**Background**

Paint plants stack filled pails on pallets by hand, and the work injures backs. A builder of packaging machinery wants a palletizing robot with a pail gripper for its catalogue. It must lift a whole row of pails at once, and buyers must be able to fit their own tools later.

**Goals**

- Carry 180 kg, gripper included, out to 3150 mm from the turning axis.
- Pick four 18-litre pails in a row at 315 mm pitch. Each weighs 25 kg, is 357 mm high within 5 mm either way, and measures 282 mm across its 25 mm deep rim and 268 mm below it.
- Set pails down between 1.5 and 2.5 m from the axis, on a pallet deck 150 mm above the floor and on a stack 1500 mm high.
- Keep the pails level within 0.5°.
- Swing the full load round at 115°/s or more.
- Keep hold of the pails if air or power fails.

**Constraints**

- 400 units a year.
- Works cost up to €40,000 without the controller.
- The stand covers at most 1.4 × 1.5 m of floor. Everything installed, pails included, weighs at most 2.8 t.
- Supply: 400 V three-phase from a separate controller cabinet, 3 kW on average, and air at 6 bar.
- Tool face to ISO 9409-1, 200 mm circle, six M12 threads.
- Indoors at 5 to 40 °C, with dust and splashed water (IP54), behind an interlocked fence.
- ISO 10218-1 applies. With the drives off, the robot holds still, and one joint at a time can be freed on purpose.
- The maker is a machine builder with its own machining shop. No single tool may cost more than €25,000, and two fitters with one crane assemble each unit.

## Design

**What the pails ask of the arm**

Four pails weigh 100 kg. I estimate the gripper at 55 kg, so 155 kg of the 180 are used. Three cases size the arm: the full load held in any pose, a swing at full reach, and a hard stop, which I take as 1 g sideways.

The load needs only four driven motions: turn, out, up, and turning the row. Tilt must stay at zero.

**Reach without weight at the elbow**

A gantry over this circle needs posts far outside the 1.4 × 1.5 m stand, so I choose a jointed arm. The links are 1280 and 1350 mm, the shoulder stands 300 mm ahead of the turning axis, and the flange 260 mm ahead of the wrist. The arms never open past 160°, so that no linkage folds flat. Full reach is then 300 + 2590 + 260 = 3150 mm.

A motor at the elbow would be simplest. But the reducer and motor that axis 3 needs weigh 93 kg, and at 60° forward they add 1.0 kN m to a shoulder that already bears 3.9 of its 4.4 kN m. So both drives sit at the shoulder. The right one turns a 500 mm crank, and a parallel rod pulls the upper arm's tail.

With the base on the floor, the upper arm would have to rise 22° to reach the stack's top at 2.5 m, and it has 20°. An 880 mm pedestal lifts the shoulder to 1695 mm, and the whole stack lies within range.

**Keeping the pails level**

A fifth drive at the wrist would cost money and weight. Two more parallelograms do the job passively: a rod from the frame to a triangle at the elbow, and one from the triangle to the wrist.

Load and wrist press on the wrist pivot with 0.64 kN m at rest, and a 1 g stop adds about 1.2. The upper rod's lever shrinks to 465 × sin 19° = 151 mm, so it bears 1.84 / 0.151 = 12 kN. Both rods are 34.9 × 4.76 mm steel tube. The longer buckles at about 60 kN.

**Balancing the shoulder**

With full load, axis 2 bears up to 7.9 kN m, an estimate from the link masses. The drive holds 4.4. A counterweight 0.5 m behind the shoulder would need over 700 kg and break the mass limit. Two nested springs in a barrel weigh about 95 kg in all. They pull with 41.2 N/mm × 376 mm = 15.5 kN at 85° forward, on a lever of 306 mm. The worst remainder is 3.9 kN m, near 60°. Less holding current also helps the 3 kW average.

The balancer can be closed only under a press, and if it were opened without one, the springs would throw its end out. Screws there would invite that, so the end is welded to the barrel while the press holds it. The 3 mm fillet bears the 15.5 kN with 11 MPa, and hand tools can't undo it. Worn springs therefore cost the buyer a whole balancer. Their fatigue life must still be worked out.

**Torque, axis by axis**

Gearing is taken at 80%, within the reducers' ratings.

- Axis 1 gives 3.1 kN m, 7.8 at peak. Load and arm at full reach come to about 3600 kg m², so it reaches speed in about a second. At rest the arm tilts its reducer with about 16 kN m. The bearings take 24.5, so the controller must keep vertical stops under half a g. An emergency stop drops the brakes without it, so their torque must be worked out against the same limit.
- Axis 2 needs 3.9 kN m and has 0.8 × 210.2 × 26 N m = 4.4, with 11 at peak.
- Axis 3 needs 3.6 kN m, of which the payload makes 180 × 9.81 × 1.35 = 2.4. It has the same drive as axis 2.
- Axis 4 gives 0.9 kN m at peak. Pails and gripper have about 20 kg m², so it is never the slow one.

Twelve M16 screws clamp each shoulder link to its reducer. At 105 kN each they carry 12 × 105 × 0.15 × 0.1 m = 19 kN m by friction.

**Iron links**

The main links are hollow, curved and full of bearing seats. Welded boxes would need cutting, jigs, welding and stress relief 400 times a year. Sand-cast ductile iron needs one pattern set a link, which should stay within the tooling limit. It asks for 2 to 3° of draft, 4 mm of stock on machined faces, and openings that let the cores out. The lower arm has 14 mm walls and the upper arm 11 mm.

The lower arm's foot is a fork. Its left leg is bolted to reducer 2, and its right leg runs on a trunnion in the crank, so both shoulder reducers carry the arm.

The pivots' shafts and pins are turned from 42CrMo4. The pedestal is welded from 152 mm square tube, and its 35 mm top is faced after welding. A stop at reducer 1's tilt limit tips it with 24.5 kN m. Over 850 mm between feet and six M20 anchors that is 5 kN each, or 6 across a corner, before the weight helps.

**Ends of travel**

Polyurethane buffers meet the shoulder links 1° beyond their range. Peak torque presses each with 11.03 / 0.218 = 51 kN, and at axis 2's rear end the load adds 3.7 / 0.218 = 17 kN: 24 MPa in all. The buffer's load curve must show that it bears this. Axis 1 turns ±180°, so its stop pin meets a pawl that swings aside. At the drive's peak the slanted pawl presses the pin with 7.84 / 0.316 = 25 kN, which bends its 48 mm shank with 260 MPa; S355 yields at 335. In a crash it should bend before the castings suffer, which a sum for them must confirm, and its one screw is reached from above.

**Holding pails by their rims**

Suction would hang 25 kg on each lid's seal and let go without air. Instead, claws reach under the rims from both sides. Two 63 mm guided cylinders shut each jaw with 3360 N. Swung at full reach and 130°/s, four pails push outward with 100 × 2.27² × 3.15 = 1620 N. This acts about 160 mm below the claws and tips each pail with 65 N m, of which its weight holds 33, or only 18 when the row points outward. The foam isn't shown to hold the rest: its stiffness must be worked out, or the pads made firmer. Double-solenoid valves stay where they are without power, and check valves trap the air. A 25 mm foam ring on each lid takes up the spread in height. The gripper's main plates are aluminium, because every kilogram comes off the payload.

**Bought parts**

Cycloidal reducers, servo motors with brakes and resolvers, bearings, seals, cylinders, valves and the rotary feed-through are bought. Axes 2 and 3 share motor, reducer and gear cover, which serves the cost.

**Cables through the turning axis**

Reducer 1 is hollow and its motor stands 185 mm off the axis, so the harness rises through a tube of 89 mm bore. A tall bracket gives it half a metre to twist in, 360° a metre at the limits. Loose single cores feed the motors. The bundle climbs inside both arms, clamped on both sides of each joint that it crosses. Orange hose takes air to the wrist.

Two boards behind a cover on the frame read the resolvers and feed the brakes. Five buttons on that cover free one brake at a time: one for each axis, and an enabling button in series.

**Order of assembly and service**

1. Anchor the pedestal. Join frame, reducer 1 and base, set them down and bolt them with eight M24.
2. Lower the lower arm and crank, already joined, between the cheeks. Slide in both shoulder reducers, then covers and motors.
3. Hang the upper arm, pin the parallel rod, and add the wrist, upper rod, triangle and lower rod.
4. Fit the balancer with the lower arm upright. Draw in the harness, then hang the gripper.

Oil plugs and grease nipples are reached from outside. Two M10 jacking screws free the balancer's eyes for a change.

**Check against the brief**

- 180 kg at 3150 mm: the drives hold it on estimated link masses. Axis 2 has only 11% in hand, so the castings must be weighed. The links' strength isn't shown: stress and fatigue need sums for the three cases above.
- Four pails: met, 155 kg with the estimated gripper; the foam takes the 5 mm either way.
- Pallet and stack from 1.5 to 2.5 m: met at all four corners, with axis 2 at −14 to 68° (it has −42 to 85°) and axis 3 at 17 to 96° (−20 to 120°).
- Level within 0.5°: to be tested; I estimate 0.2°, before any tipping in a swing.
- 115°/s: met, 130°/s with motor 1 at 3990 rpm. Axes 2 and 3 have less room: at that speed their windings give 360 of the 400 V.
- Pails held without air or power: to be tested for leakage.
- Floor and mass: met, 1.20 × 1.36 m and about 2.5 t with full pails.
- Supply: 400 V and 6 bar met; the 3 kW average is an estimate, to be tested.
- Tool face: met, ISO 9409-1-200-6-M12.
- ISO 10218-1: not met by the mechanical stops, see below. The rest of it, IP54, the temperature range and the brakes' hold: to be tested. Freeing one joint: met, with two buttons held.
- €40,000: not costed, so open until quotes are in. Passive levelling, shared shoulder drives and sand casting serve it.
- Tooling and labour: patterns not costed, and each must be priced against the €25,000 before release; the build order suits two fitters and a crane.

The buffers take a slow overrun, not a crash at full speed, and ISO 10218-1 doesn't let me leave that to controller and brakes. Before release, axes 1 to 3 need stops that halt the full load at full speed unaided and spare the castings, on axis 1 from 0.5 × 3600 × 2.27² = 9.3 kJ plus what its rotor, gears and pushing drive add. So short a halt exceeds the 1 g that sizes the arm and the 24.5 kN m of reducer 1, so links, reducer 1 and anchors must be checked for it. The model doesn't have these stops yet: it still has the buffers and stop pin.

A trade-off I accept: the shoulder's tapped holes leave 5.8 mm of iron beneath them, so their depth must be held.

design.py (build123d, millimetres) builds the pieces and their assembly, and ends with product, the parts list, where each made piece names the folder of its shop programs. Its other words: bodies: what moves as one, the first standing still; joins: how the copies of a body hold; joints: a tree, each at 0 in the pose drawn; loops: pins that close a linkage; couples: gears, screws, belts and cables; followers: pushed along until they touch; springs: their two ends; order: each copy with the way it comes from, and how far; show: about six seconds of the product at work; stands: false if it is held, hung or bolted down; mounted: what a wall, door or bench holds; pushed: stays until it is moved on; yearly: how many are made in a year; spec: the ratings, loads, sizes and flows of such a product; drives: what moves each axis; tools: tool points with their payload; unit: two parts of one bought reducer or screw; harnesses: wires and cables with their ends, holds and runs, cut to length. Part 1 of 4:

FILE: design.py
"""Four-axis palletizing robot, 3150 mm reach and 180 kg payload, on a welded pedestal, with a gripper for four pails.

Every link is built about its own pivot: x forward, y along the pivot to the robot's left, z up."""

from collections import namedtuple
from functools import cache
from math import acos, atan2, cos, degrees, hypot, pi, radians, sin, tan

from build123d import *


# ---------------------------------------------------------------- axes and pose
PEDESTAL_H = 880
BASE_TURN = -90  # the base's front looks along -y
SHOULDER_X, SHOULDER_Z = 300, 814.5
LOWER_ARM, UPPER_ARM, CRANK = 1280, 1350, 500
REAR_LEVER_L, REAR_LEVER_ANGLE, FRONT_LEVER_L, FRONT_LEVER_ANGLE = 450, 160, 465, 39  # short sides of the two levelling parallelograms
FLANGE_X, FLANGE_Z = 260, -247
BALANCER_RISE = 310  # its lower pin above the shoulder
LOWER_ROD_Y, UPPER_ROD_Y, BALANCER_Y = -385, -170, 265
A1, A2, A3, A4 = 60, 14, 53, 30
RANGE_1, RANGE_2, RANGE_3, RANGE_4 = (-180, 180), (-42, 85), (-20, 120), (-300, 300)

# ---------------------------------------------------------------- shop standards
STOCK, DRAFT, LEAD_IN = 4, 2, 0.6
PRESS, TURNED_PRESS, SLIP = 0.06, 0.09, 0.1  # ground pins in bored holes; turned pieces, pressed and slipped in
BEARING_FIT, SLIDING_FIT, HOUSING_FIT = 0.01, 0.02, 0.03  # k5, g6 and N7
SPIGOT_FIT, PILOT_PLAY = 0.01, 0.02  # a spigot lies under its size (h6), its bore over (H7)
PITCH = {3: 0.5, 4: 0.7, 5: 0.8, 6: 1, 8: 1.25, 10: 1.5, 12: 1.75, 16: 2, 18: 1, 20: 1.5, 24: 3}  # M18 and M20 are fine
CLEAR = {3: 3.2, 4: 4.5, 5: 5.5, 6: 6.6, 8: 9, 10: 11, 12: 13.5, 16: 17.5, 20: 24, 24: 28}
CAP_HEAD = {3: 5.5, 4: 7, 5: 8.5, 6: 10, 8: 13, 10: 16, 12: 18, 16: 24, 24: 36}
HEX_KEY = {3: 2.5, 4: 3, 5: 4, 6: 5, 8: 6, 10: 8, 12: 10, 16: 14, 20: 10, 24: 19}
PLUG_HEAD = {10: (14, 4), 20: (25, 5.5), 24: (48, 14)}  # DIN 908 with its washer; the M24 is a plastic cap
CORD, GROOVE_W, GROOVE_H = 3, 3.8, 2.4  # O-rings lie in a step at the mouth of a bore
UP, DOWN, LEFT, RIGHT, AHEAD, BACK = (0, 0, 1), (0, 0, -1), (0, 1, 0), (0, -1, 0), (1, 0, 0), (-1, 0, 0)
SIDES = (1, -1)  # left, right

# A machined round step under a plane: a facing cut if its depth is 0. opening: the hole that is there before it. cast: the step is cored, with stock.
Seat = namedtuple("Seat", "name plane d depth opening fit points cast", defaults=(0, 0, False, ((0, 0),), False))
# A pattern of like holes under a plane. kind: "drill", "tap", "ream" or "sink" (countersunk for the screw of size d).
Holes = namedtuple("Holes", "name plane points kind d depth")


def polar(r, angle):
    return r * cos(radians(angle)), r * sin(radians(angle))


def circle_of(d, count, start=0):
    return [polar(d / 2, start + 360 * k / count) for k in range(count)]


def corners(x, y):
    return [(x, y), (-x, y), (-x, -y), (x, -y)]


def facing(way, x=0, y=0, z=0):
    """The plane through a point that looks that way."""
    return Plane((x, y, z), x_dir=LEFT if abs(way[0]) == 1 else AHEAD, z_dir=way)


def flank(side, y, x=0, z=0):
    """The plane that looks outward, y to the left (1) or right (-1) of the arm's middle."""
    return facing((0, side, 0), x, side * y, z)


CENTRE = [(0, 0)]
REAR_LEVER, FRONT_LEVER = polar(REAR_LEVER_L, REAR_LEVER_ANGLE), polar(FRONT_LEVER_L, FRONT_LEVER_ANGLE)


# ---------------------------------------------------------------- features
def outline(circles):
    """The sketch inside a belt that runs anticlockwise round circles (x, y, r); a negative r is a hollow corner."""
    normals = [atan2(b[1] - a[1], b[0] - a[0]) - acos((a[2] - b[2]) / hypot(b[0] - a[0], b[1] - a[1])) for a, b in zip(circles, [*circles[1:], circles[0]])]
    arcs = []
    for k, (x, y, r) in enumerate(circles):
        turn = (normals[k] - normals[k - 1]) % (2 * pi) - 2 * pi * (r < 0)
        arcs.append([(x + r * cos(normals[k - 1] + turn * t), y + r * sin(normals[k - 1] + turn * t)) for t in (0, 0.5, 1)])
    with BuildSketch() as sketch:
        with BuildLine():
            for k, arc in enumerate(arcs):
                Line(arcs[k - 1][2], arc[0])
                ThreePointArc(*arc)
        make_face()
    return sketch.sketch


def shape(points):
    """The sketch inside corners (x, y), or (x, y, radius)."""
    with BuildSketch() as sketch:
        with BuildLine():
            Polyline(*[p[:2] for p in points], close=True)
        make_face()
        for x, y, radius in (p for p in points if len(p) == 3):
            fillet(sketch.vertices().sort_by_distance((x, y, 0))[0], radius)
    return sketch.sketch


def turned(profile, plane=Plane.XY):
    """A profile of (radius, height) corners, revolved about the plane's normal."""
    section = Plane.XZ * shape(profile)
    with BuildPart() as part:
        revolve(section, Axis.Z)
    return plane.location * part.part


def ring(bore, d, z0, z1, plane=Plane.XY):
    return turned([(bore / 2, z0), (d / 2, z0), (d / 2, z1), (bore / 2, z1)], plane)


def stepped(start, steps, bore=0, edge=LEAD_IN):
    """The profile of a shaft from start through steps (diameter, end), with a chamfer on each outer corner."""
    profile, z = [(bore / 2, start + edge), (bore / 2 + edge, start)] if bore else [(0, start)], start
    sizes = [0, *(d for d, _ in steps), 0]
    for k, (d, end) in enumerate(steps):
        profile += [(d / 2 - edge, z), (d / 2, z + edge)] if d > sizes[k] + 4 * edge else [(d / 2, z)]
        profile += [(d / 2, end - edge), (d / 2 - edge, end)] if d > sizes[k + 2] + 4 * edge else [(d / 2, end)]
        z = end
    return profile + ([(bore / 2 + edge, z), (bore / 2, z - edge)] if bore else [(0, z)])


def boss(plane, d, length, edge=3, stock=STOCK, draft=DRAFT):
    """A cast boss that ends in the plane, with its machining stock, and widens toward its root."""
    return turned([(0, -length), (d / 2 + length * tan(radians(draft)), -length, edge), (d / 2, stock, edge), (0, stock)], plane)


def barrel(plane, d, half, edge):
    """A cast eye that is drafted both ways from the plane."""
    r = d / 2 - half * tan(radians(DRAFT))
    return turned([(0, -half), (r, -half, edge), (d / 2, 0), (r, half, edge), (0, half)], plane)


def slab(sketch, plane, height, edge, depth=0):
    """A cast plate, drafted from the plane up to height and down to depth, with round edges."""
    with BuildPart() as part:
        for reach in filter(None, (height, -depth)):
            extrude(sketch, abs(reach), dir=(0, 0, reach), taper=DRAFT)
        levels = part.edges().group_by(Axis.Z)
        fillet((levels[-1] if height else []) + (levels[0] if depth else []), edge)
    return plane.location * part.part


def prism(sketch, plane, z0, z1):
    with BuildPart() as part:
        extrude(Pos(0, 0, z0) * sketch, z1 - z0, dir=UP)
    return plane.location * part.part


def oblong(x0, x1, y0, y1, r):
    return shape([(x0, y0, r), (x1, y0, r), (x1, y1, r), (x0, y1, r)])


def smooth(rows, step=80):
    """Rows at even steps, on curves through the given ones that never overshoot them."""
    rates = [[(v - u) / (b[0] - a[0]) for u, v in zip(a, b)] for a, b in zip(rows, rows[1:])]
    slopes = [rates[0], *([2 * p * q / (p + q) if p * q > 0 else 0 for p, q in zip(a, b)] for a, b in zip(rates, rates[1:])), rates[-1]]
    count = round((rows[-1][0] - rows[0][0]) / step)
    for i in range(count + 1):
        x = rows[0][0] + (rows[-1][0] - rows[0][0]) * i / count
        k = max(j for j in range(len(rates)) if rows[j][0] <= x)
        h = rows[k + 1][0] - rows[k][0]
        t = (x - rows[k][0]) / h
        yield [(1 + 2 * t) * (1 - t) ** 2 * a + t * (1 - t) ** 2 * h * p + t * t * (3 - 2 * t) * b + t * t * (t - 1) * h * q
               for a, b, p, q in zip(rows[k], rows[k + 1], slopes[k], slopes[k + 1])]


def lofted(rows, plane, wall=0, draft=3):
    """A flowing body along the plane's x through rows (x, y0, y1, z0, z1, corner radius), drafted from the middle of z; with a wall, its room."""
    sections = []
    for x, y0, y1, z0, z1, r in smooth(rows):
        y0, y1, z0, z1, r = y0 + wall, y1 - wall, z0 + wall, z1 - wall, r - wall / 2
        mid, lean = (z0 + z1) / 2, (z1 - z0) / 2 * tan(radians(draft))
        sections.append(Plane.YZ.offset(x) * shape([(y1, mid), (y1 - lean, z1, r), (y0 + lean, z1, r), (y0, mid), (y0 + lean, z0, r), (y1 - lean, z0, r)]))
    with BuildPart() as part:
        loft(sections)
    return plane.location * part.part


def seam(rows, plane, start, end, width, height):
    """The bead that a lofted body carries on its parting line, along the y1 of its rows."""
    crest = [(x, y1) for x, _, y1, *_ in smooth(rows) if start <= x <= end]
    with BuildPart() as part:
        loft([Plane.YZ.offset(x) * shape([(y - 4, -width / 2), (y + height, -width / 4), (y + height + 0.5, 0), (y + height, width / 4), (y - 4, width / 2)]) for x, y in crest])
    return plane.location * part.part


def drilled(holes):
    """Diameter and depth of the drill for a pattern of holes."""
    if holes.kind == "tap":
        return round(holes.d - PITCH[holes.d] + 0.01, 1), holes.depth + 2 * PITCH[holes.d]
    if holes.kind == "ream":
        return holes.d - (0.3 if holes.d <= 13 else 0.5), holes.depth + 2
    return CLEAR[holes.d] if holes.kind == "sink" else holes.d, holes.depth


def sunk(m):
    """Diameter of the countersink for an ISO 10642 screw."""
    return 2.24 * m


def cutter(cut):
    """What one seat or one hole takes away, under z = 0."""
    r = cut.d / 2
    if isinstance(cut, Seat):
        wall = [(r, -LEAD_IN), (r + LEAD_IN, 0)] if cut.fit else [(r, STOCK + 2)]
        return turned([(0, -cut.depth), (r, -cut.depth), *wall, (0, wall[-1][1])])
    d, depth = drilled(cut)
    wall = {"drill": [(r, 1)], "sink": [(d / 2, (d - sunk(cut.d)) / 2), (sunk(cut.d) / 2 + 1, 1)]}.get(cut.kind, [(d / 2, -cut.depth), (r, -cut.depth), (r, 1)])
    return turned([(0, -depth - d / 2 / tan(radians(59)) * (cut.kind != "ream")), (d / 2, -depth), *wall, (0, 1)])


def spots(cut, lift=0):
    """The place of each hole of a pattern, with z out of the hole."""
    return [cut.plane.location * Pos(x, y, lift) for x, y in cut.points]


def machine(cuts):
    """Cuts seats and holes in the part that is being built."""
    faces, holes = [cut for cut in cuts if not cut.depth], [cut for cut in cuts if isinstance(cut, Holes)]
    for batch in filter(None, (faces, [cut for cut in cuts if isinstance(cut, Seat) and cut.depth], holes)):
        add([place * tool for cut, tool in zip(batch, map(cutter, batch)) for place in spots(cut)], mode=Mode.SUBTRACT)


def sealed_seat(name, plane, d, depth, opening):
    """A spigot's bore, with the step for its O-ring."""
    return [Seat(f"{name} O-ring step", plane, d + 2 * GROOVE_W, GROOVE_H, opening), Seat(name, plane.offset(-GROOVE_H), d + PILOT_PLAY, depth - GROOVE_H, opening, True)]


def cored(d):
    """The cast hole that is bored to d."""
    return d - 2 * STOCK


# ---------------------------------------------------------------- sizes of the drives and bearings
# A cycloidal reducer stands on its output face. flange: from, to; bolts: circle, count, thread.
# Diameters, masses and torques are those of the sizes 400C, 450E and 60N; each bolt pattern is one even ring
Reducer = namedtuple("Reducer", "output body rim flange length carrier bore case_bolts output_bolts ratio")
TURN_REDUCER = Reducer(340, 402, 470, (45, 75), 130, 120, 138, (440, 16, 12), (270, 12, 16), 35.61)
SHOULDER_REDUCER = Reducer(250, 304, 370, (95, 125), 138, 120, 42, (338, 16, 12), (200, 12, 16), 210.2)
WRIST_REDUCER = Reducer(118, 142, 183, (20, 38), 70, 64, 38, (166, 8, 8), (86, 6, 12), 81)
# A servo motor stands on its flange, shaft down. key: width, height, length.
Motor = namedtuple("Motor", "flange plate width bevel length cover spigot circle screw shaft reach key")
LARGE_MOTOR = Motor(180, 20, 166, 42, 220, 26, 114.3, 200, 12, 32, 58, (10, 8, 36))
TURN_MOTOR = LARGE_MOTOR._replace(length=180)  # axis 1 takes the short build of that frame: the crank swings over it into its buffer
SMALL_MOTOR = Motor(130, 14, 122, 33, 172, 24, 110, 145, 8, 22, 45, (6, 6, 25))
Bearing = namedtuple("Bearing", "bore d width")
EYE_BEARING, FORK_BEARING, CRANK_BEARING = Bearing(35, 72, 28), Bearing(50, 90, 28), Bearing(70, 125, 38)
ELBOW_BEARING, TRIANGLE_BEARING, WRIST_BEARING = Bearing(60, 95, 23), Bearing(50, 80, 20), Bearing(35, 62, 18)
ELBOW_SEAL, WRIST_SEAL, TUBE_SEAL = Bearing(72, 85, 8), Bearing(45, 55, 7), Bearing(100, 120, 12)
STUB_SEAL, SPRING_WASHER = Bearing(56, 80, 8), Bearing(16.9, 24, 2.3)
KM12, KM10, KM7 = Bearing(60, 80, 11), Bearing(50, 70, 14), Bearing(35, 52, 11.5)  # KMK 12; KMFE 10 and KMFE 7, which lie in bores and are locked from the front
NUT_PITCH = {KM12: 2, KM10: 1.5, KM7: 1.5}
MODULE, PINION_TEETH, WHEEL_TEETH, BACKLASH = 2.5, 24, 124, 0.06
INPUT_PRESS = 0.02  # a reducer's input pinion is shrunk on its motor's shaft
MOTOR_1_ANGLE = 140
MOTOR_1_AT = polar(MODULE * (PINION_TEETH + WHEEL_TEETH) / 2, MOTOR_1_ANGLE)
PIN_D, PIN_DEPTH, EYE_OFFSET = 40, 45, 25  # a rod's pin in its boss; the eye's middle from the boss
FORK_Y, FORK_GAP, FORK_BORE, FORK_HEAD = 94, 36, 60, (74, 6)
CLAMP_SCREWS, CLAMP_RISE = [(-24, 0), (24, 0)], 22  # cable clamps: their screws, and the bundle above the foot
DOWEL_D, DOWEL_DEPTH = 12, 12
DIAMOND_PRESS, DIAMOND_PLAY = 0.02, 0.04  # a diamond pin's shank is p6, its head e7


def bolts(pattern):
    return circle_of(*pattern[:2], 180 / pattern[1])


def output_dowel(unit, plane):
    """One dowel, between two of a reducer's output bolts, clocks the link."""
    return Holes("Output dowel", plane, [(unit.output_bolts[0] / 2, 0)], "ream", DOWEL_D, DOWEL_DEPTH)


def zero_hole(plane):
    """Each axis has one on both of its links; a gauge with two pins enters them only at the axis's zero."""
    return Holes("Zero hole", plane, CENTRE, "ream", 8, 10)


def nipple_hole(plane, depth):
    return Holes("Grease nipple", plane, CENTRE, "tap", 8, depth)


def motor_holes(motor, plane):
    return Holes("Motor screws", plane, circle_of(motor.circle, 4, 45), "tap", motor.screw, motor.screw + 6)


def pin_seats(name, plane, d, depth=PIN_DEPTH + 3):
    return [Seat(f"{name} boss", plane, d), Seat(f"{name} bore", plane, PIN_D, depth, 0, True)]


def fork_seats(side):
    """One ear of the crank's or the tail's fork."""
    plane = flank(side, FORK_Y, -CRANK)
    return [Seat("Fork face", plane, 110, 0, cored(FORK_BORE)), Seat("Pin head recess", plane, FORK_HEAD[0] + 1, FORK_HEAD[1], cored(FORK_BORE)),
            Seat("Pin bore", plane.offset(-FORK_HEAD[1]), FORK_BORE, FORK_Y - FORK_HEAD[1] - FORK_GAP + 1, cored(FORK_BORE), True)]


# ---------------------------------------------------------------- base
BASE_PLAN = [(190, -190, 200), (-280, 0, 700), (190, 190, 200), (-190, 190, 200), (-190, -190, 200)]
BASE_RIM, BASE_TOP, BASE_SEAT, BASE_ROOF = 85, 165, 125, 95
BASE_CONE = [(0, 60), (372, 60), (370, 86), (292, 114, 50), (266, 144, 20), (262, BASE_TOP + STOCK), (238, BASE_TOP + STOCK), (232, 122, 8),
             (184, 122, 4), (180, BASE_SEAT + 6 + STOCK), (0, BASE_SEAT + 6 + STOCK)]
BASE_VAULT, BASE_WALL = [(0, 30), (336, 30), (335, 66, 10), (262, BASE_ROOF, 30), (0, BASE_ROOF)], 28
BASE_RING = 160  # the O-ring under the reducer, inside its bolts
RIB_T = 20  # a rib runs to each bolt
BOX_END, BOX_HALF, BOX_TOP, BOX_WALL = -555, 160, 146, 26  # connector housing
MARK_PADS = [(oblong(255, 388, -52, 52, 10), 100), (oblong(250, 330, -46, 46, 10), 126)]  # calibration pads
BASE_BOLT_ANGLES = [45 + 90 * k + half for k in range(4) for half in (-7.5, 7.5)]
BASE_BOLTS = [polar(400, angle) for angle in BASE_BOLT_ANGLES]
BOLT_SEAT, GUIDES, GUIDE_D = 62, [(0, 366), (0, -366)], 20
BASE_RELIEF = oblong(-170, 170, -30, 12, 10)  # the front edge stands clear of the pedestal
PAWL_X, PAWL_Z, PAWL_SWING, PAWL_PLAN, PAWL_BUSH_D = -520, 158, 30, [(0, 0, 24), (115, 0, 10)], 25  # swinging stop of axis 1
PAWL_FLANK, PAWL_LUG, PAWL_LUG_TOP = 7, (45, 98, PAWL_PLAN[0][2], 70), 188  # its tapered flank lands on a cast lug
BASE_OUTPUT = Holes("Reducer bolts", facing(DOWN, z=BASE_ROOF - 5), bolts(TURN_REDUCER.output_bolts), "drill", CLEAR[16], 40)
PLATE_SCREWS = Holes("Connector plate screws", facing(BACK, BOX_END, 0, BOX_TOP / 2), [(x, y) for x in (-140, 0, 140) for y in (-59, 59)], "tap", 6, 14)
BASE_CLAMP = Holes("Clamp screws", facing(UP, -340, 0, BOX_TOP).rotated((0, 0, 90)), CLAMP_SCREWS, "sink", 6, BOX_WALL + 1)
BASE_DRAIN = Holes("Oil drain", facing(DOWN, 0, 68, BASE_ROOF + 2), CENTRE, "tap", 10, 30)  # from the lowest point under reducer 1
BASE_DOWEL = output_dowel(TURN_REDUCER, facing(UP, z=BASE_SEAT))
BASE_EARTH = Holes("Earth screw", facing(DOWN, -230, -70, BASE_ROOF - 20), CENTRE, "tap", 6, 14)
PAWL_SEAT = Seat("Pawl bush seat", facing(UP, PAWL_X, 0, PAWL_Z), PAWL_BUSH_D, 8, 0, True)
PAWL_PIVOT = Holes("Pawl pivot", PAWL_SEAT.plane.offset(-PAWL_SEAT.depth), CENTRE, "tap", 12, 20)
BASE_CUTS = [
    Seat("Foot", facing(DOWN), 1180, 0, 660),
    Seat("Bolt ring", BASE_OUTPUT.plane, 310, 0, 220),
    Seat("Earth pad", BASE_EARTH.plane, 30),
    Holes("Guide pin holes", facing(DOWN), GUIDES, "ream", GUIDE_D, 24),
    Seat("Drain pad", BASE_DRAIN.plane, 24),
    BASE_OUTPUT, BASE_CLAMP, BASE_EARTH, BASE_DRAIN, BASE_DOWEL, zero_hole(facing(AHEAD, 264, 0, BASE_TOP - 10)),
    Seat("Collar", facing(UP, z=BASE_TOP), 540, 0, 460),
    Seat("Reducer pad", facing(UP, z=BASE_SEAT + 6), 376, 0, cored(TUBE_SEAL.bore)),
    Seat("Reducer pilot", facing(UP, z=BASE_SEAT + 6), TURN_REDUCER.output + PILOT_PLAY, 6, cored(TUBE_SEAL.bore), True),
    Seat("Output O-ring recess", facing(UP, z=BASE_SEAT), BASE_RING + 2 * CORD, GROOVE_H, cored(TUBE_SEAL.bore)),
    Seat("Cable tube bore", facing(UP, z=BASE_SEAT - GROOVE_H), TUBE_SEAL.bore, 24 - GROOVE_H, cored(TUBE_SEAL.bore), True),
    Seat("Bolt recesses", facing(UP, z=BASE_RIM), 52, BASE_RIM - BOLT_SEAT, points=BASE_BOLTS),
    Seat("Bolt holes", facing(UP, z=BOLT_SEAT), CLEAR[24], BOLT_SEAT / 2, points=BASE_BOLTS),
    Seat("Bolt holes", facing(DOWN), CLEAR[24], BOLT_SEAT / 2 + 1, points=BASE_BOLTS),
    Seat("Pawl pad", PAWL_SEAT.plane, 64), PAWL_SEAT, PAWL_PIVOT,
    Seat("Connector face", PLATE_SCREWS.plane.offset(STOCK), 370, STOCK), PLATE_SCREWS]


@cache
def base_skin():
    with BuildPart() as part:
        add(slab(outline(BASE_PLAN), facing(UP, z=-STOCK), BASE_RIM + STOCK, 14))
        add(turned(BASE_CONE))
        add(slab(oblong(BOX_END - STOCK - 1.5, -250, -BOX_HALF - 4, BOX_HALF + 4, 16), facing(UP, z=-STOCK), BOX_TOP + STOCK, 6))
        add(boss(PAWL_SEAT.plane, 54, 18))
        for side in SIDES:
            plan = Rot(0, 0, side * (PAWL_SWING - PAWL_FLANK)) * oblong(*PAWL_LUG[:2], *sorted(side * y for y in PAWL_LUG[2:]), 6)
            add(slab(plan, facing(UP, PAWL_X, 0, BOX_TOP - 2), PAWL_LUG_TOP - BOX_TOP + 2, 3))
        for plan, top in MARK_PADS:
            add(slab(plan, facing(UP, z=70), top - 70, 5))
    return part.part


@cache
def base_room():
    with BuildPart() as part:
        add(slab(outline([(x, y, r - BASE_WALL) for x, y, r in BASE_PLAN]), facing(UP, z=-10), BASE_RIM - BASE_WALL + 10, 8))
        add(turned(BASE_VAULT))
        add(prism(oblong(BOX_WALL - BOX_HALF, BOX_HALF - BOX_WALL, BOX_WALL, BOX_TOP - BOX_WALL, 16), Plane.YZ, BOX_END - 10, -270))
        add([Rot(0, 0, angle) * prism(oblong(190, 460, -RIB_T / 2, RIB_T / 2, 6), Plane.XY, 14, 110) for angle in BASE_BOLT_ANGLES], mode=Mode.SUBTRACT)
        add([ring(0, d, -20, 70, facing(UP, x, y)) for d, points in ((58, BASE_BOLTS), (44, GUIDES)) for x, y in points], mode=Mode.SUBTRACT)
        add(ring(236, 304, BASE_ROOF - 5 - STOCK, 110), mode=Mode.SUBTRACT)
        add(prism(BASE_RELIEF, Plane.YZ, 345, 440))
        add(ring(0, 22, -40, STOCK, BASE_EARTH.plane), mode=Mode.SUBTRACT)
        add(ring(0, cored(TUBE_SEAL.bore), 50, BASE_SEAT + 20))
    return part.part


def make_base():
    with BuildPart() as part:
        add(base_skin())
        add(base_room(), mode=Mode.SUBTRACT)
        machine(BASE_CUTS)
    return part.part


# ---------------------------------------------------------------- frame: drum, deck and two cheeks, about the base's origin
DRUM_D, DRUM_Z, DECK_Z, DECK_T = 500, 170, 360, 40
DECK_PLAN = [(-70, 0, 290), (365, -178, 50), (400, 0, 56), (365, 178, 50)]
DRUM = [(0, DRUM_Z - STOCK), (DRUM_D / 2, DRUM_Z - STOCK), (DRUM_D / 2 - 8, 285, 40), (272, DECK_Z - DECK_T + 4), (0, DECK_Z - DECK_T + 4)]
CHEEK_R, CHEEK_IN, CHEEK_OUT, COVER_Y = 252, 190, 318, 325
CHEEK_KNEE, CHEEK_LEAN, HORN_ROOT, HORN_LEAN = 575, 17, 110, 11  # the cheek leans in under z = knee; the horn thins behind x = root
HORN = (SHOULDER_X + REAR_LEVER[0], SHOULDER_Z + REAR_LEVER[1])
CHEEK_FRONT = [(378, 358, 44), (425, 590, 70), (SHOULDER_X, SHOULDER_Z, CHEEK_R)]
CHEEKS = {1: [*CHEEK_FRONT, (64, 358, 44)], -1: [*CHEEK_FRONT, (*HORN, 52), (-85, 650, -120), (40, 358, 44)]}
CHEEK_WALL, SLEEVE_R = 18, 200
CABLE_WAY, CABLE_WAY_D = (310, 480), 48  # the motor cables pass through both cheeks here
EAR = [(SHOULDER_X, SHOULDER_Z + BALANCER_RISE, 46), (SHOULDER_X - 105, SHOULDER_Z + 200, 13), (SHOULDER_X + 105, SHOULDER_Z + 200, 13)]
EAR_IN, EAR_T = 194, 42
CHEEK_DIMPLE, CHEEK_KNOB, CHEEK_LEDGE = (404, 500), (478, 590), (SHOULDER_X + 10, SHOULDER_Z - 246)
DECK_EDGE = Plane((195, -261, DECK_Z - DECK_T / 2), x_dir=(*polar(1, 8.5), 0), z_dir=(*polar(1, 8.5 - 90), 0))
NOTCH, NOTCH_FLOOR, NOTCH_ANGLE = 56, 228, 15
LIFT_PAD = [(-230, 364, 10), (-230, 314, 10), (-115, 314, 14), (-100, 228, 16), (-25, 228, 16), (-10, 314, 14), (90, 314, 10), (90, 364, 10)]
LIFT_Y, LIFT_HOLES, LIFT_POCKET = 320, [(-160, 339), (28, 339)], (-62, 273)
BAY_X, BAY_Y, BAY_Z, BAY_W, BAY_H, BAY_FLOOR, BAY_RIM = -100, 384, 510, 240, 184, 270, 22  # the boards' bay
BAY_ENTRY, BAY_ENTRY_D, BAY_WALL = (78, -20), 44, 16
CASE_1_Z, RECESS_1_D = BASE_SEAT + TURN_REDUCER.flange[1], TURN_REDUCER.rim + 6
CHAMBER_Z, MOTOR_1_Z, TUBE_WAY = 296, 327, 106  # gear chamber of axis 1
OUTPUT_Y, COVER_BORE = 180, 372
CASE_Y = OUTPUT_Y + SHOULDER_REDUCER.flange[0]
STOP_X, STOP_SHANK, STOP_Z = 405, 48, 290
# The controller brakes at its limits; a buffer bears the drive's peak (51 kN, 18 MPa) and takes 0.7 kJ of overrun
BUFFER_R, BUFFER_Y, BUFFER_D, BUFFER_H, LUG_HALF, LUG_TIP = 218, 158, 60, 50, 25, 250
BUFFER_ANGLES, OVERTRAVEL = (122, -147), 1  # where the links' lugs meet the buffers, from upright
LUGS = {side: [BUFFER_ANGLES[0] - OVERTRAVEL - most, BUFFER_ANGLES[1] + OVERTRAVEL - least] for side, (least, most) in zip(SIDES, (RANGE_2, RANGE_3))}
BUFFER_PLANES = [Plane(Pos(SHOULDER_X, side * BUFFER_Y, SHOULDER_Z) * Rot(0, angle, 0) * facing((-way, 0, 0), way * (LUG_HALF + BUFFER_H), 0, BUFFER_R).location)
                 for side in SIDES for angle, way in zip(BUFFER_ANGLES, SIDES)]
HORN_PIN = flank(-1, -LOWER_ROD_Y - EYE_OFFSET, *HORN)
EAR_PIN = flank(1, BALANCER_Y - EYE_OFFSET, SHOULDER_X, SHOULDER_Z + BALANCER_RISE)
BAY, BAY_BACK = flank(1, BAY_Y, BAY_X, BAY_Z), flank(1, BAY_FLOOR, BAY_X, BAY_Z)
MEASURING_BOARD, BRAKE_BOARD, BATTERY_AT = (-50, 40, 120, 84), (-50, -36, 120, 52), (68, 62)  # x, y and size on the bay's back
FRAME_CASE = Holes("Reducer 1 bolts", facing(DOWN, z=CASE_1_Z), bolts(TURN_REDUCER.case_bolts), "tap", 12, 24)
FRAME_MOTOR = motor_holes(LARGE_MOTOR, facing(UP, *MOTOR_1_AT, MOTOR_1_Z))
CHEEK_CASES = [Holes("Reducer bolts", flank(side, CASE_Y, SHOULDER_X, SHOULDER_Z), bolts(SHOULDER_REDUCER.case_bolts), "tap", 12, 24) for side in SIDES]
CHEEK_COVERS = [Holes("Cover screws", flank(side, COVER_Y, SHOULDER_X, SHOULDER_Z), circle_of(424, 20, 9), "tap", 8, 16) for side in SIDES]
BAY_SCREWS = Holes("Bay cover screws", BAY, [(x, y * (BAY_H + BAY_RIM) / 2) for x in (-115, 0, 115) for y in SIDES], "tap", 6, 14)
BOARD_POSTS = Holes("Board posts", BAY_BACK, [(x + u, y + v) for x, y, w, h in (MEASURING_BOARD, BRAKE_BOARD) for u, v in corners(w / 2 - 5, h / 2 - 5)], "tap", 3, 8)
BATTERY_SCREWS = Holes("Battery screws", BAY_BACK, [(BATTERY_AT[0] + 36 * way, BATTERY_AT[1]) for way in SIDES], "tap", 4, 10)
DECK_BRACKET = Holes("Bracket screws", facing(UP, 0, -60, DECK_Z), [(105, 0), (270, 0)], "tap", 8, 16)
FRAME_PLUGS = [Holes("Oil filler", facing(UP, -60, -140, DECK_Z), CENTRE, "tap", 20, 36), Holes("Oil level", flank(1, DRUM_D / 2 + 10, 50, 286), CENTRE, "tap", 20, 50)]
FRAME_CUTS = [
    Seat("Drum face", facing(DOWN, z=DRUM_Z), DRUM_D + 10, 0, cored(RECESS_1_D)),
    Seat("Reducer 1 recess", facing(DOWN, z=DRUM_Z), RECESS_1_D, CASE_1_Z - DRUM_Z, cored(TURN_REDUCER.body), cast=True),
    *sealed_seat("Reducer 1 seat", FRAME_CASE.plane, TURN_REDUCER.body, 36, cored(TURN_REDUCER.body)), FRAME_CASE,
    Seat("Stop pin boss", facing(DOWN, STOP_X, 0, STOP_Z), 104, 0, cored(STOP_SHANK)),
    Seat("Stop pin bore", facing(DOWN, STOP_X, 0, STOP_Z), STOP_SHANK, DECK_Z - STOP_Z + 1, cored(STOP_SHANK), True),
    Seat("Motor 1 recess", facing(UP, *MOTOR_1_AT, DECK_Z), 236, DECK_Z - MOTOR_1_Z, cored(LARGE_MOTOR.spigot)),
    *sealed_seat("Motor 1 seat", FRAME_MOTOR.plane, LARGE_MOTOR.spigot, MOTOR_1_Z - CHAMBER_Z + 1, cored(LARGE_MOTOR.spigot)), FRAME_MOTOR,
    Seat("Tube seal seat", facing(UP, z=DECK_Z), TUBE_SEAL.d, 32, TUBE_WAY, True),
    *[cut for case, cover in zip(CHEEK_CASES, CHEEK_COVERS) for cut in (
        Seat("Cover face", cover.plane, 470, 0, cored(COVER_BORE)),
        Seat("Cover O-ring step", cover.plane, COVER_BORE + 2 * GROOVE_W, GROOVE_H, cored(COVER_BORE)),
        Seat("Cover bore", cover.plane.offset(-GROOVE_H), COVER_BORE, COVER_Y - CASE_Y - GROOVE_H, cored(SHOULDER_REDUCER.body), True, cast=True),
        *sealed_seat("Reducer seat", case.plane, SHOULDER_REDUCER.body, 38, cored(SHOULDER_REDUCER.body)), case, cover)],
    *pin_seats("Levelling pin", HORN_PIN, 90),
    *pin_seats("Balancer pin", EAR_PIN, 70),
    *[Holes("Lifting holes", flank(side, LIFT_Y), [(x, -side * z) for x, z in LIFT_HOLES], "tap", 24, 36) for side in SIDES],
    Seat("Bay face", BAY, 380, 0, BAY_H - 10), BAY_SCREWS, BOARD_POSTS, BATTERY_SCREWS, DECK_BRACKET, *FRAME_PLUGS,
    Holes("Equipment threads", DECK_EDGE, [(-48, 0), (48, 0)], "tap", 10, 18), zero_hole(facing(AHEAD, DRUM_D / 2 - 3, 0, CASE_1_Z + 15)),
    *[zero_hole(Plane(Pos(SHOULDER_X, 0, SHOULDER_Z) * Rot(0, LUGS[side][0], 0) * Pos(0, side * (CHEEK_IN + 22), CHEEK_R - 1))) for side in SIDES],
    *[Holes("Buffer stud", plane, CENTRE, "tap", 10, 22) for plane in BUFFER_PLANES]]


def cheek(side, wall=0):
    """One cheek, built on its inner face; with a wall, its room."""
    out, thick = -side, CHEEK_OUT - CHEEK_IN - 2 * wall
    with BuildPart() as part:
        extrude(outline([(x, z, r - wall) for x, z, r in CHEEKS[side]]), thick, dir=(0, 0, out), taper=DRAFT)
        split(bisect_by=Plane((0, CHEEK_KNEE, out * thick), z_dir=(0, sin(radians(CHEEK_LEAN)), -out * cos(radians(CHEEK_LEAN)))))
        if side < 0:
            split(bisect_by=Plane((HORN_ROOT, SHOULDER_Z, 0), z_dir=(*polar(-tan(radians(HORN_LEAN)), REAR_LEVER_ANGLE - 10), 1)))
        for way, edge in ((out, 26 - wall), (-out, 10 - wall / 3)):
            rim = [e for f in part.faces() if f.normal_at().Z * way > 0.9 for e in f.edges()]
            if creases := [e for e in set(rim) if rim.count(e) > 1]:
                fillet(creases, 150)
            rim = [e for f in part.faces() if f.normal_at().Z * way > 0.9 for e in f.edges()]
            fillet([e for e in rim if rim.count(e) == 1], edge)
    return Plane.XZ.offset(out * (CHEEK_IN + wall)).location * part.part


def notch(side, wall=0):
    """The calibration notch in a cheek's front edge; with a wall, the iron round it."""
    plan = oblong(NOTCH_FLOOR - wall, CHEEK_R + 40, -NOTCH / 2 - wall, NOTCH / 2 + wall, 8 + wall)
    return slab(Pos(SHOULDER_X, SHOULDER_Z) * Rot(0, 0, NOTCH_ANGLE) * plan, Plane.XZ.offset(-side * (COVER_Y + 10)), NOTCH + 10 + wall, 5, NOTCH + 10 + wall)


@cache
def frame_skin():
    with BuildPart() as part:
        extrude(Pos(0, 0, DECK_Z) * outline(DECK_PLAN), DECK_T, dir=DOWN)
        fillet(part.edges().filter_by(Plane.XY), 12)
        add(turned(DRUM))
        add(boss(facing(DOWN, *MOTOR_1_AT, CHAMBER_Z + 2), 240, 26, 3, stock=0))
        for side, cover in zip(SIDES, CHEEK_COVERS):
            add(cheek(side))
            add(notch(side), mode=Mode.SUBTRACT)
            add(boss(cover.plane, 440, 20))
            add(slab(oblong(-35, 35, -11, 11, 8), flank(side, CHEEK_OUT - 16, *CHEEK_LEDGE), 34, 4))
            add(slab(shape(LIFT_PAD), Plane.XZ.offset(-side * 180), (LIFT_Y - 180) * (side < 0), 4, (LIFT_Y - 180) * (side > 0)))
        add(boss(HORN_PIN, 66, 70, draft=6))
        add(barrel(flank(-1, CHEEK_IN + 22, *CHEEK_KNOB), 60, 16, 8))
        add(barrel(flank(1, CHEEK_IN, *CHEEK_DIMPLE), 88, 5, 3), mode=Mode.SUBTRACT)
        add(slab(outline(EAR), Plane.XZ.offset(-EAR_IN), 0, 8, EAR_T))
        add(boss(EAR_PIN, 58, 10))
        add(slab(oblong(-BAY_W / 2 - BAY_RIM - 6, BAY_W / 2 + BAY_RIM + 6, -BAY_H / 2 - BAY_RIM - 6, BAY_H / 2 + BAY_RIM + 14, 24), BAY_BACK.offset(-BAY_WALL), BAY_Y - BAY_FLOOR + BAY_WALL + STOCK, 3))
        add(slab(oblong(-BAY_W / 2, BAY_W / 2 + BAY_RIM, 0, BAY_Z - DECK_Z + 10, 8), BAY_BACK.offset(-BAY_WALL), BAY_WALL, 3))
        add(boss(facing(DOWN, STOP_X, 0, STOP_Z), 92, 48))
        add(boss(FRAME_PLUGS[1].plane, 44, 40, stock=0))
        for plane, side in zip(BUFFER_PLANES, (1, 1, -1, -1)):
            add(prism(oblong(16 * side - 46, 16 * side + 46, -32, 32, 8), plane, -50, 0))
    return part.part


@cache
def frame_rooms():
    """The gear chamber of axis 1, the hollow of each cheek with its reducer's bore, and the boards' bay."""
    with BuildPart() as chamber:
        add(turned([(0, DRUM_Z - 10), (cored(RECESS_1_D) / 2, DRUM_Z - 10), (cored(RECESS_1_D) / 2, CASE_1_Z - STOCK), (cored(TURN_REDUCER.body) / 2, CASE_1_Z - STOCK),
                    (cored(TURN_REDUCER.body) / 2, CASE_1_Z + 35), (222, CASE_1_Z + 35, 8), (222, DECK_Z - 28, 20), (78, DECK_Z - 28, 5), (76, 316), (0, 316)]))
        add(ring(0, 264, CHAMBER_Z - MOTOR_1_Z, 20, FRAME_MOTOR.plane), mode=Mode.SUBTRACT)
        add(ring(0, TUBE_WAY, CHAMBER_Z - 10, DECK_Z + 10))
        add(ring(0, cored(LARGE_MOTOR.spigot), CHAMBER_Z - MOTOR_1_Z - 1, 10, FRAME_MOTOR.plane))
        add(ring(0, cored(236), STOCK, DECK_Z - MOTOR_1_Z + 10, FRAME_MOTOR.plane))
    rooms = [chamber.part, ring(0, cored(STOP_SHANK), STOP_Z - 10, DECK_Z + 10, facing(UP, STOP_X))]
    bore, seat = cored(COVER_BORE) / 2, cored(SHOULDER_REDUCER.body) / 2
    for side in SIDES:
        axis = flank(side, 0, SHOULDER_X, SHOULDER_Z)
        with BuildPart() as hollow:
            add(cheek(side, CHEEK_WALL))
            split(bisect_by=Plane.XY.offset(DECK_Z - 6))
            add([ring(0, 2 * SLEEVE_R, CASE_Y - 37, COVER_Y, axis), notch(side, 14)], mode=Mode.SUBTRACT)
            add(turned([(0, CHEEK_IN - 10), (45, CHEEK_IN - 10), (45, CHEEK_IN + 30), (CABLE_WAY_D / 2, CHEEK_IN + 30), (CABLE_WAY_D / 2, CHEEK_OUT), (0, CHEEK_OUT)], flank(side, 0, *CABLE_WAY)))
            add(turned([(0, CHEEK_IN - 10), (bore, CHEEK_IN - 10), (bore, CHEEK_IN + 30), (seat, CHEEK_IN + 30), (seat, CASE_Y + STOCK), (bore, CASE_Y + STOCK),
                        (bore, COVER_Y + 10), (0, COVER_Y + 10)], axis))
        rooms += [hollow.part, slab(oblong(-27, 27, -27, 27, 14), facing(UP, LIFT_POCKET[0], side * LIFT_POCKET[1], 220), 118, 8)]
    with BuildPart() as bay:
        add(prism(oblong(-BAY_W / 2, BAY_W / 2, -BAY_H / 2, BAY_H / 2, 12), BAY_BACK, 0, BAY_Y - BAY_FLOOR + 10))
        add(BAY_BACK.location * Pos(BAY_ENTRY) * ring(0, BAY_ENTRY_D, -BAY_WALL - 6, 10))
    return [*rooms, bay.part]


def make_frame():
    with BuildPart() as part:
        add(frame_skin())
        add(frame_rooms(), mode=Mode.SUBTRACT)
        machine(FRAME_CUTS)
    return part.part


# ---------------------------------------------------------------- gear cover: closes a cheek and carries its motor
COVER_D, COVER_T, COVER_LEDGE, COVER_PAD, COVER_SPIGOT, COVER_PILOT = 446, 28, 16, 50, 6, COVER_BORE - SPIGOT_FIT - PILOT_PLAY
COVER_SECTION = [(0, -COVER_SPIGOT - STOCK), (COVER_BORE / 2 + STOCK - 1, -COVER_SPIGOT - STOCK), (COVER_BORE / 2 + STOCK, -STOCK), (COVER_D / 2, -STOCK),
                 (COVER_D / 2 - 2, COVER_T, 6), (165, COVER_T + 2, 60), (126, 40, 8), (121, COVER_PAD + STOCK), (0, COVER_PAD + STOCK)]
COVER_DISH = [(0, -20), (174, -20), (168, 12, 8), (115, 19, 20), (cored(LARGE_MOTOR.spigot) / 2, 19), (cored(LARGE_MOTOR.spigot) / 2, 70), (0, 70)]
COVER_SCREWS = Holes("Cover screws", facing(UP, z=COVER_LEDGE), CHEEK_COVERS[0].points, "drill", CLEAR[8], COVER_LEDGE + 1)
COVER_MOTOR = motor_holes(LARGE_MOTOR, facing(UP, z=COVER_PAD))
COVER_PLUGS = Holes("Oil plugs", facing(UP, z=COVER_T - 2), [(0, -158), polar(158, 135)], "tap", 20, 20)
COVER_CUTS = [
    Seat("Spigot end", facing(DOWN, z=-COVER_SPIGOT), COVER_BORE + 20, 0, 330),
    Seat("Motor pad", COVER_MOTOR.plane, 256, 0, cored(LARGE_MOTOR.spigot)),
    *sealed_seat("Motor seat", COVER_MOTOR.plane, LARGE_MOTOR.spigot, 33, cored(LARGE_MOTOR.spigot)), COVER_MOTOR,
    Seat("Screw scallops", facing(UP, z=COVER_T), 28, COVER_T - COVER_LEDGE, points=COVER_SCREWS.points), COVER_SCREWS,
    Seat("Plug recesses", facing(UP, z=COVER_T + 4), 32, 6, points=COVER_PLUGS.points), COVER_PLUGS]


def make_gear_cover():
    with BuildPart() as part:
        add(turned(COVER_SECTION))
        add(turned(COVER_DISH), mode=Mode.SUBTRACT)
        add(ring(COVER_PILOT, COVER_D + 10, -20, 0), mode=Mode.SUBTRACT)
        machine(COVER_CUTS)
    return part.part


# ---------------------------------------------------------------- lower arm: z runs from the shoulder to the elbow
ALONG_Z = Plane((0, 0, 0), x_dir=UP, z_dir=LEFT)
LOWER_ARM_ROWS = [(-50, -70, 140, -122, 122, 36), (130, -38, 212, -122, 122, 40), (280, -30, 210, -122, 122, 42), (440, -32, 197, -122, 122, 42),
                  (690, -44, 171, -123, 123, 42), (900, -62, 137, -124, 124, 38), (1140, -84, 72, -125, 125, 24), (LOWER_ARM, -82, 70, -125, 125, 18)]
LOWER_WALL, HEAD_D, HEAD_Y, HEAD_GAP = 14, 180, 131, 86
HEAD_SLOT = [(-130, 935), (48, 1040, 40), (48, 1120, 10), (130, 1120), (130, 1400), (-130, 1400)]
LOWER_ROOM = [(-200, 110), (300, 110), (300, 1075), (150, 1075), (-200, 868)]  # a bulkhead under the slot keeps the box stiff in twist
HARNESS_WAY = oblong(-28, 42, -42, 42, 30)
HUB_D, HUB_PILOT, HUB_HOLE, CRANK_HUB_T, FOOT_Y, FOOT_CLEAR = 340, 6, 40, 48, 62, 218
FOOT_ARCH = [(0, 40, 58), (0, 100, 52)]
# The foot is a fork: its left leg is bolted to reducer 2, its right leg bears on the crank's trunnion, and both run out into the walls
FOOT_EYE_D, FOOT_EYE_IN, FOOT_EYE_OUT = 190, 80, 126
FOOT_LEGS = {1: [(0, FOOT_Y), (270, FOOT_Y, 200), (470, 112), (470, 150), (0, 150)], -1: [(0, FOOT_EYE_IN), (245, FOOT_EYE_IN, 100), (370, 112), (370, 150), (0, 150)]}
CRANK_WAY = [(-62, 166, 54), (-170, 150, 60)]
HAND_HOLES, HAND_HOLE = (395, 740), (50, 40)  # in the back, beside the cable clamps: heights, and half the size
ELBOW_SHOULDER = 105  # the elbow bearings stand on shoulders this far from the middle
ELBOW_STOP = Holes("Buffer stud", facing(BACK, -70, 0, LOWER_ARM / 2), CENTRE, "tap", 10, 22)  # the parallel rod lands here before the loop folds
CLAMP_WALL = 20  # wall and pad under a cable clamp
LOWER_CLAMPS = [Holes("Clamp screws", facing(BACK, x, 0, z), CLAMP_SCREWS, "sink", 6, CLAMP_WALL + 1) for x, z in ((-34, 480), (-55, 820))]
HEAD_SCREWS = [Holes("Elbow cover screws", flank(side, HEAD_Y, 0, LOWER_ARM), circle_of(120, 4, 45), "tap", 6, 14) for side in SIDES]


def hub_dowel(side):
    return output_dowel(SHOULDER_REDUCER, flank(side, OUTPUT_Y))


def hub_cuts(side, opening=0):
    """Where a shoulder reducer's output is bolted on."""
    rim = flank(side, OUTPUT_Y + HUB_PILOT)
    return [Seat("Hub face", rim, HUB_D + 10, 0, opening), Seat("Output pilot", rim, SHOULDER_REDUCER.output + PILOT_PLAY, HUB_PILOT, opening, True),
            Holes("Output bolts", flank(side, OUTPUT_Y), bolts(SHOULDER_REDUCER.output_bolts), "tap", 16, 34), hub_dowel(side),
            zero_hole(Plane(Rot(0, LUGS[side][0], 0) * Pos(0, side * BUFFER_Y, LUG_TIP)))]


def clamping_holes(side, lugs):
    return Holes("Clamping holes", flank(side, BUFFER_Y + LUG_HALF), [polar(BUFFER_R - 4, side * (angle - 90)) for angle in lugs], "drill", 16, 2 * LUG_HALF + 1)


def stop_lugs(side):
    """Two lugs on the rim of a hub, each with a gusset behind the face that meets its buffer."""
    return [Rot(0, angle, 0) * prism(shape([(way * LUG_HALF, 140), (way * LUG_HALF, LUG_TIP, 4), (-way * LUG_HALF, LUG_TIP, 12), (-way * 80, 140)][::way]),
                                     Plane.XZ.offset(-side * BUFFER_Y), -LUG_HALF, LUG_HALF) for angle, way in zip(LUGS[side], SIDES)]


LOWER_ARM_HOLDS = clamping_holes(1, LUGS[1][1:])
FOOT_SEATS = [Seat("Centre hole", flank(1, OUTPUT_Y), HUB_HOLE, CRANK_HUB_T + 1), Seat("Foot eye face", flank(-1, FOOT_EYE_OUT), FOOT_EYE_D + 8, 0, cored(CRANK_BEARING.d)),
              Seat("Foot bearing seat", flank(-1, FOOT_EYE_OUT), CRANK_BEARING.d - HOUSING_FIT, CRANK_BEARING.width, cored(CRANK_BEARING.d), True)]
LOWER_ARM_CUTS = [LOWER_ARM_HOLDS, *hub_cuts(1), *FOOT_SEATS, *LOWER_CLAMPS, ELBOW_STOP, Holes("Equipment thread", flank(-1, 122, 20, 290), CENTRE, "tap", 10, 14),
                  *[cut for screws in HEAD_SCREWS for cut in (
    Seat("Ear face", screws.plane, HEAD_D + 4, 0, cored(ELBOW_SEAL.d)),
    Seat("Bearing seat", screws.plane, ELBOW_BEARING.d - HOUSING_FIT, HEAD_Y - ELBOW_SHOULDER, cored(ELBOW_SEAL.d), True),
    Seat("Seal seat", screws.plane.offset(ELBOW_SHOULDER - HEAD_Y), ELBOW_SEAL.d, 13, cored(ELBOW_SEAL.d), True), screws)]]


@cache
def lower_arm_skin():
    with BuildPart() as part:
        add(lofted(LOWER_ARM_ROWS, ALONG_Z))
        add(barrel(flank(1, 0, 0, LOWER_ARM), HEAD_D, HEAD_Y + STOCK, 10))
        add(boss(flank(1, OUTPUT_Y + HUB_PILOT), HUB_D - 8, OUTPUT_Y + HUB_PILOT - FOOT_Y + 10, 6))
        add(boss(flank(-1, FOOT_EYE_OUT), FOOT_EYE_D, FOOT_EYE_OUT - FOOT_EYE_IN + 10, 6))
        add(stop_lugs(1))
        add(slab(oblong(ELBOW_STOP.plane.origin.X, -30, LOWER_ARM / 2 - 38, LOWER_ARM / 2 + 38, 6), Plane.XZ, 36, 3, 36))
        add(seam(LOWER_ARM_ROWS, ALONG_Z, 160, 1000, 16, 5))
    return part.part


@cache
def lower_arm_room():
    with BuildPart() as part:
        add(lofted(LOWER_ARM_ROWS, ALONG_Z, LOWER_WALL))
        add(prism(shape(LOWER_ROOM), Plane.XZ, -150, 150), mode=Mode.INTERSECT)
        add(prism(HARNESS_WAY, Plane.XY, 940, 1060))
        add([turned(leg, flank(side, 0)) for side, leg in FOOT_LEGS.items()], mode=Mode.SUBTRACT)
        add(turned([(0, -FOOT_EYE_IN), (FOOT_CLEAR, -FOOT_EYE_IN, 40), (FOOT_CLEAR, FOOT_Y, 50), (146, FOOT_Y), (138, 132, 25), (0, 132)], flank(1, 0)))
        add(ring(0, cored(CRANK_BEARING.d), FOOT_EYE_IN - 10, FOOT_EYE_OUT + 10, flank(-1, 0)))
        add(prism(outline(CRANK_WAY), Plane.XZ, 60, 150))
        add([prism(oblong(-HAND_HOLE[0], HAND_HOLE[0], z - HAND_HOLE[1], z + HAND_HOLE[1], 36), Plane.YZ, -80, 0) for z in HAND_HOLES])
        add(prism(outline(FOOT_ARCH), Plane.YZ, 150, 240))
        add(prism(shape(HEAD_SLOT), Plane.XZ, -HEAD_GAP, HEAD_GAP))
        add(ring(0, cored(ELBOW_SEAL.d), -HEAD_Y - 10, HEAD_Y + 10, flank(1, 0, 0, LOWER_ARM)))
        for clamp in LOWER_CLAMPS:
            add(prism(oblong(-38, 38, -16, 16, 8), clamp.plane, -CLAMP_WALL, 0), mode=Mode.SUBTRACT)
    return part.part


def make_lower_arm():
    with BuildPart() as part:
        add(lower_arm_skin())
        add(lower_arm_room(), mode=Mode.SUBTRACT)
        machine(LOWER_ARM_CUTS)
    return part.part


# ---------------------------------------------------------------- crank of axis 3: its fork lies at -x
CRANK_ROWS = [(-CRANK, -90, 90, -50, 48, 14), (-410, -94, 82, -66, 46, 16), (-330, -108, 48, -84, 38, 20), (-250, -146, -18, -96, 30, 22),
              (-170, -176, -96, -104, 34, 22), (-90, -182, -138, -110, 70, 12)]
FORK_D, CRANK_WALL = 116, 30
SLOT_ROOT, SLOT_END, SLOT_TOP = (-428, -34), (-280, 0), 90  # the slot's floor rises from its root to its end
CRANK_SLOT = [(-580, -110), (SLOT_ROOT[0], -110), (*SLOT_ROOT, 30), (*SLOT_END, 15), (SLOT_END[0], 14), (-190, 48), (-190, SLOT_TOP), (-580, SLOT_TOP)]

# The left ear runs out in an arc into the middle of that floor
EAR_RUN_OUT = [(*((a + b) / 2 for a, b in zip(SLOT_ROOT, SLOT_END)), 60), CRANK_SLOT[3], (SLOT_END[0], SLOT_TOP), (SLOT_ROOT[0], SLOT_TOP)]
TRUNNION_D, TRUNNION_HEAD = 80, (86, 7)
CRANK_HOLDS = clamping_holes(-1, LUGS[-1])
CRANK_CUTS = [CRANK_HOLDS, *hub_cuts(-1, cored(TRUNNION_D)), *fork_seats(-1), *fork_seats(1),
              Seat("Trunnion recess", flank(-1, OUTPUT_Y), TRUNNION_HEAD[0] + 1, TRUNNION_HEAD[1], cored(TRUNNION_D)),
              Seat("Trunnion bore", flank(-1, OUTPUT_Y - TRUNNION_HEAD[1]), TRUNNION_D, CRANK_HUB_T - TRUNNION_HEAD[1] + 1, cored(TRUNNION_D), True)]


@cache
def crank_skin():
    with BuildPart() as part:
        add(lofted(CRANK_ROWS, Plane.XY))
        add(barrel(flank(1, 0, -CRANK), FORK_D, FORK_Y + STOCK, 10))
        add(boss(flank(-1, OUTPUT_Y + HUB_PILOT), HUB_D - 4, CRANK_HUB_T + HUB_PILOT, 8))
        add(stop_lugs(-1))
    return part.part


def fork_room(slot):
    with BuildPart() as part:
        add(prism(shape(slot), Plane.XZ, -FORK_GAP, FORK_GAP))
        add(ring(0, cored(FORK_BORE), -FORK_Y - 10, FORK_Y + 10, flank(1, 0, -CRANK)))
    return part.part


def crank_rooms():
    with BuildPart() as part:
        add(lofted(CRANK_ROWS[1:-1], Plane.XY, CRANK_WALL))
        add(prism(oblong(-405, -200, -120, 120, 20), Plane.XZ, -200, 200), mode=Mode.INTERSECT)
        add(fork_room(CRANK_SLOT))
        add(prism(shape(EAR_RUN_OUT), Plane.XZ, -FORK_Y, 0))
    return [part.part, ring(0, cored(TRUNNION_D), FOOT_EYE_OUT, OUTPUT_Y + 20, flank(-1, 0))]


def make_crank():
    with BuildPart() as part:
        add(crank_skin())
        add(crank_rooms(), mode=Mode.SUBTRACT)
        machine(CRANK_CUTS)
    return part.part


# ---------------------------------------------------------------- parallel rod: z runs from the crank to the upper arm's tail
ROD_ROWS = [(0, -40, 40, -24, 24, 10), (240, -48, 48, -26, 26, 12), (LOWER_ARM / 2, -52, 52, -27, 27, 12), (LOWER_ARM - 240, -48, 48, -26, 26, 12), (LOWER_ARM, -40, 40, -24, 24, 10)]
ROD_EYE_D, ROD_EYE_Y = 122, 30
PARALLEL_ROD_CUTS = [cut for z in (0, LOWER_ARM) for cut in (
    Seat("Eye back", flank(1, ROD_EYE_Y, 0, z), ROD_EYE_D + 4, 0, 80),
    Seat("Eye face", flank(-1, ROD_EYE_Y, 0, z), ROD_EYE_D + 4, 0, 80),
    Seat("Bearing seat", flank(-1, ROD_EYE_Y, 0, z), FORK_BEARING.d - HOUSING_FIT, ROD_EYE_Y + FORK_BEARING.width / 2, 80, True))]


@cache
def parallel_rod_skin():
    with BuildPart() as part:
        add(lofted(ROD_ROWS, ALONG_Z))
        add([barrel(flank(1, 0, 0, z), ROD_EYE_D, ROD_EYE_Y + STOCK, 6) for z in (0, LOWER_ARM)])
    return part.part


def parallel_rod_rooms():
    return [ring(0, 80, -ROD_EYE_Y - 10, ROD_EYE_Y + 10, flank(1, 0, 0, z)) for z in (0, LOWER_ARM)]


def make_parallel_rod():
    with BuildPart() as part:
        add(parallel_rod_skin())
        add(parallel_rod_rooms(), mode=Mode.SUBTRACT)
        machine(PARALLEL_ROD_CUTS)
    return part.part


# ---------------------------------------------------------------- upper arm: an arched beam over the line from the elbow to the wrist
UPPER_ARM_ROWS = [(-420, -18, 92, -76, 76, 24), (-320, -22, 160, -80, 80, 28), (-220, -22, 262, -80, 80, 32), (-130, 10, 298, -80, 80, 32), (0, 60, 304, -80, 80, 32),
                  (160, 74, 294, -80, 80, 30), (320, 70, 274, -79, 79, 30), (470, 58, 252, -77, 77, 28), (710, 28, 208, -73, 73, 26), (1000, -10, 148, -67, 67, 24),
                  (1200, -40, 98, -63, 63, 22), (UPPER_ARM, -52, 54, -60, 60, 20)]
UPPER_WALL = 11
TAIL = [(-CRANK, 0, 57), (-350, 12, 30), (-330, 118, 30)]
TAIL_SLOT = [(-580, -90), (-215, -90), (-215, -40), (-425, 32, 30), (-425, 150), (-580, 150)]
KEEL = [(0, 0, 70), (190, -122, -146), (284, 56, 24), (296, 110, 24), (-200, 110, 24), (-230, 12, 24), (-170, -150, -136)]
KEEL_Y, KEEL_GAP, STUB_IN, STUB_Y, STUB_D = 73, 35, 24, 82, 64
STUB_MIDDLE = (STUB_IN + STUB_Y) / 2
SIDE_SLOTS = [[(28, 192, 21), (190, 183, 21)], [(436, 152, 21), (642, 131, 21)]]
TOP_WINDOW = Plane((-262, 0, 222), x_dir=(1, 0, 1), z_dir=(-1, 0, 1))
TIP_D, TIP_Y, TIP_GAP, WRIST_SHAFT_D = 120, 62, 32, 38
TIP_MOUTH = [(1215, 20, 15), (1300, -32, 20), (1440, -32), (1440, 120), (1250, 120)]  # the harness leaves the arm here
UPPER_CLAMPS = [Holes("Clamp screws", Plane((x, -y, z), x_dir=(sin(radians(lean)), 0, cos(radians(lean))), z_dir=RIGHT), CLAMP_SCREWS, "sink", 6, CLAMP_WALL + 1)
                for x, y, z, lean in ((366, 79, 145, 10), (1140, 65, 36, 12))]
LIFTING_THREAD = Holes("Lifting thread", Plane((-378, 0, 131), x_dir=LEFT, z_dir=(-sin(radians(30)), 0, cos(radians(30)))), CENTRE, "tap", 24, 46)  # for a DIN 580 eyebolt
STUB_SCREWS = Holes("Stub set screws", facing(DOWN, z=2 - KEEL[0][2]), [(0, -side * STUB_MIDDLE) for side in SIDES], "tap", 10, 42)
UPPER_ARM_CUTS = [*UPPER_CLAMPS, LIFTING_THREAD, STUB_SCREWS, *[cut for side in SIDES for cut in (
    *fork_seats(side),
    Seat("Elbow boss", flank(side, STUB_Y), 116, 0, cored(STUB_D)),
    Seat("Stub shaft bore", flank(side, STUB_Y), STUB_D, STUB_Y - STUB_IN + 1, cored(STUB_D), True),
    Seat("Tip face", flank(side, TIP_Y, UPPER_ARM), TIP_D, 0, cored(WRIST_SHAFT_D)),
    Seat("Wrist shaft bore", flank(side, TIP_Y, UPPER_ARM), WRIST_SHAFT_D, TIP_Y - TIP_GAP + 1, cored(WRIST_SHAFT_D), True))]]


@cache
def upper_arm_skin():
    with BuildPart() as part:
        add(lofted(UPPER_ARM_ROWS, Plane.XZ))
        add(slab(outline(TAIL), Plane.XZ, FORK_Y - 2, 16, FORK_Y - 2))
        add(slab(outline(KEEL), Plane.XZ, KEEL_Y, 12, KEEL_Y))
        add(barrel(flank(1, 0, UPPER_ARM), TIP_D, TIP_Y + STOCK, 10))
        add(slab(oblong(-26, 26, -30, 0, 5), Plane(LIFTING_THREAD.plane.location * Plane.YZ.location), 30, 3, 30))
        add(seam(UPPER_ARM_ROWS, Plane.XZ, -200, 1200, 12, 3))
        for side in SIDES:
            add(boss(flank(side, FORK_Y, -CRANK), 84, 20))
            add(boss(flank(side, STUB_Y), 104, 20))
    return part.part
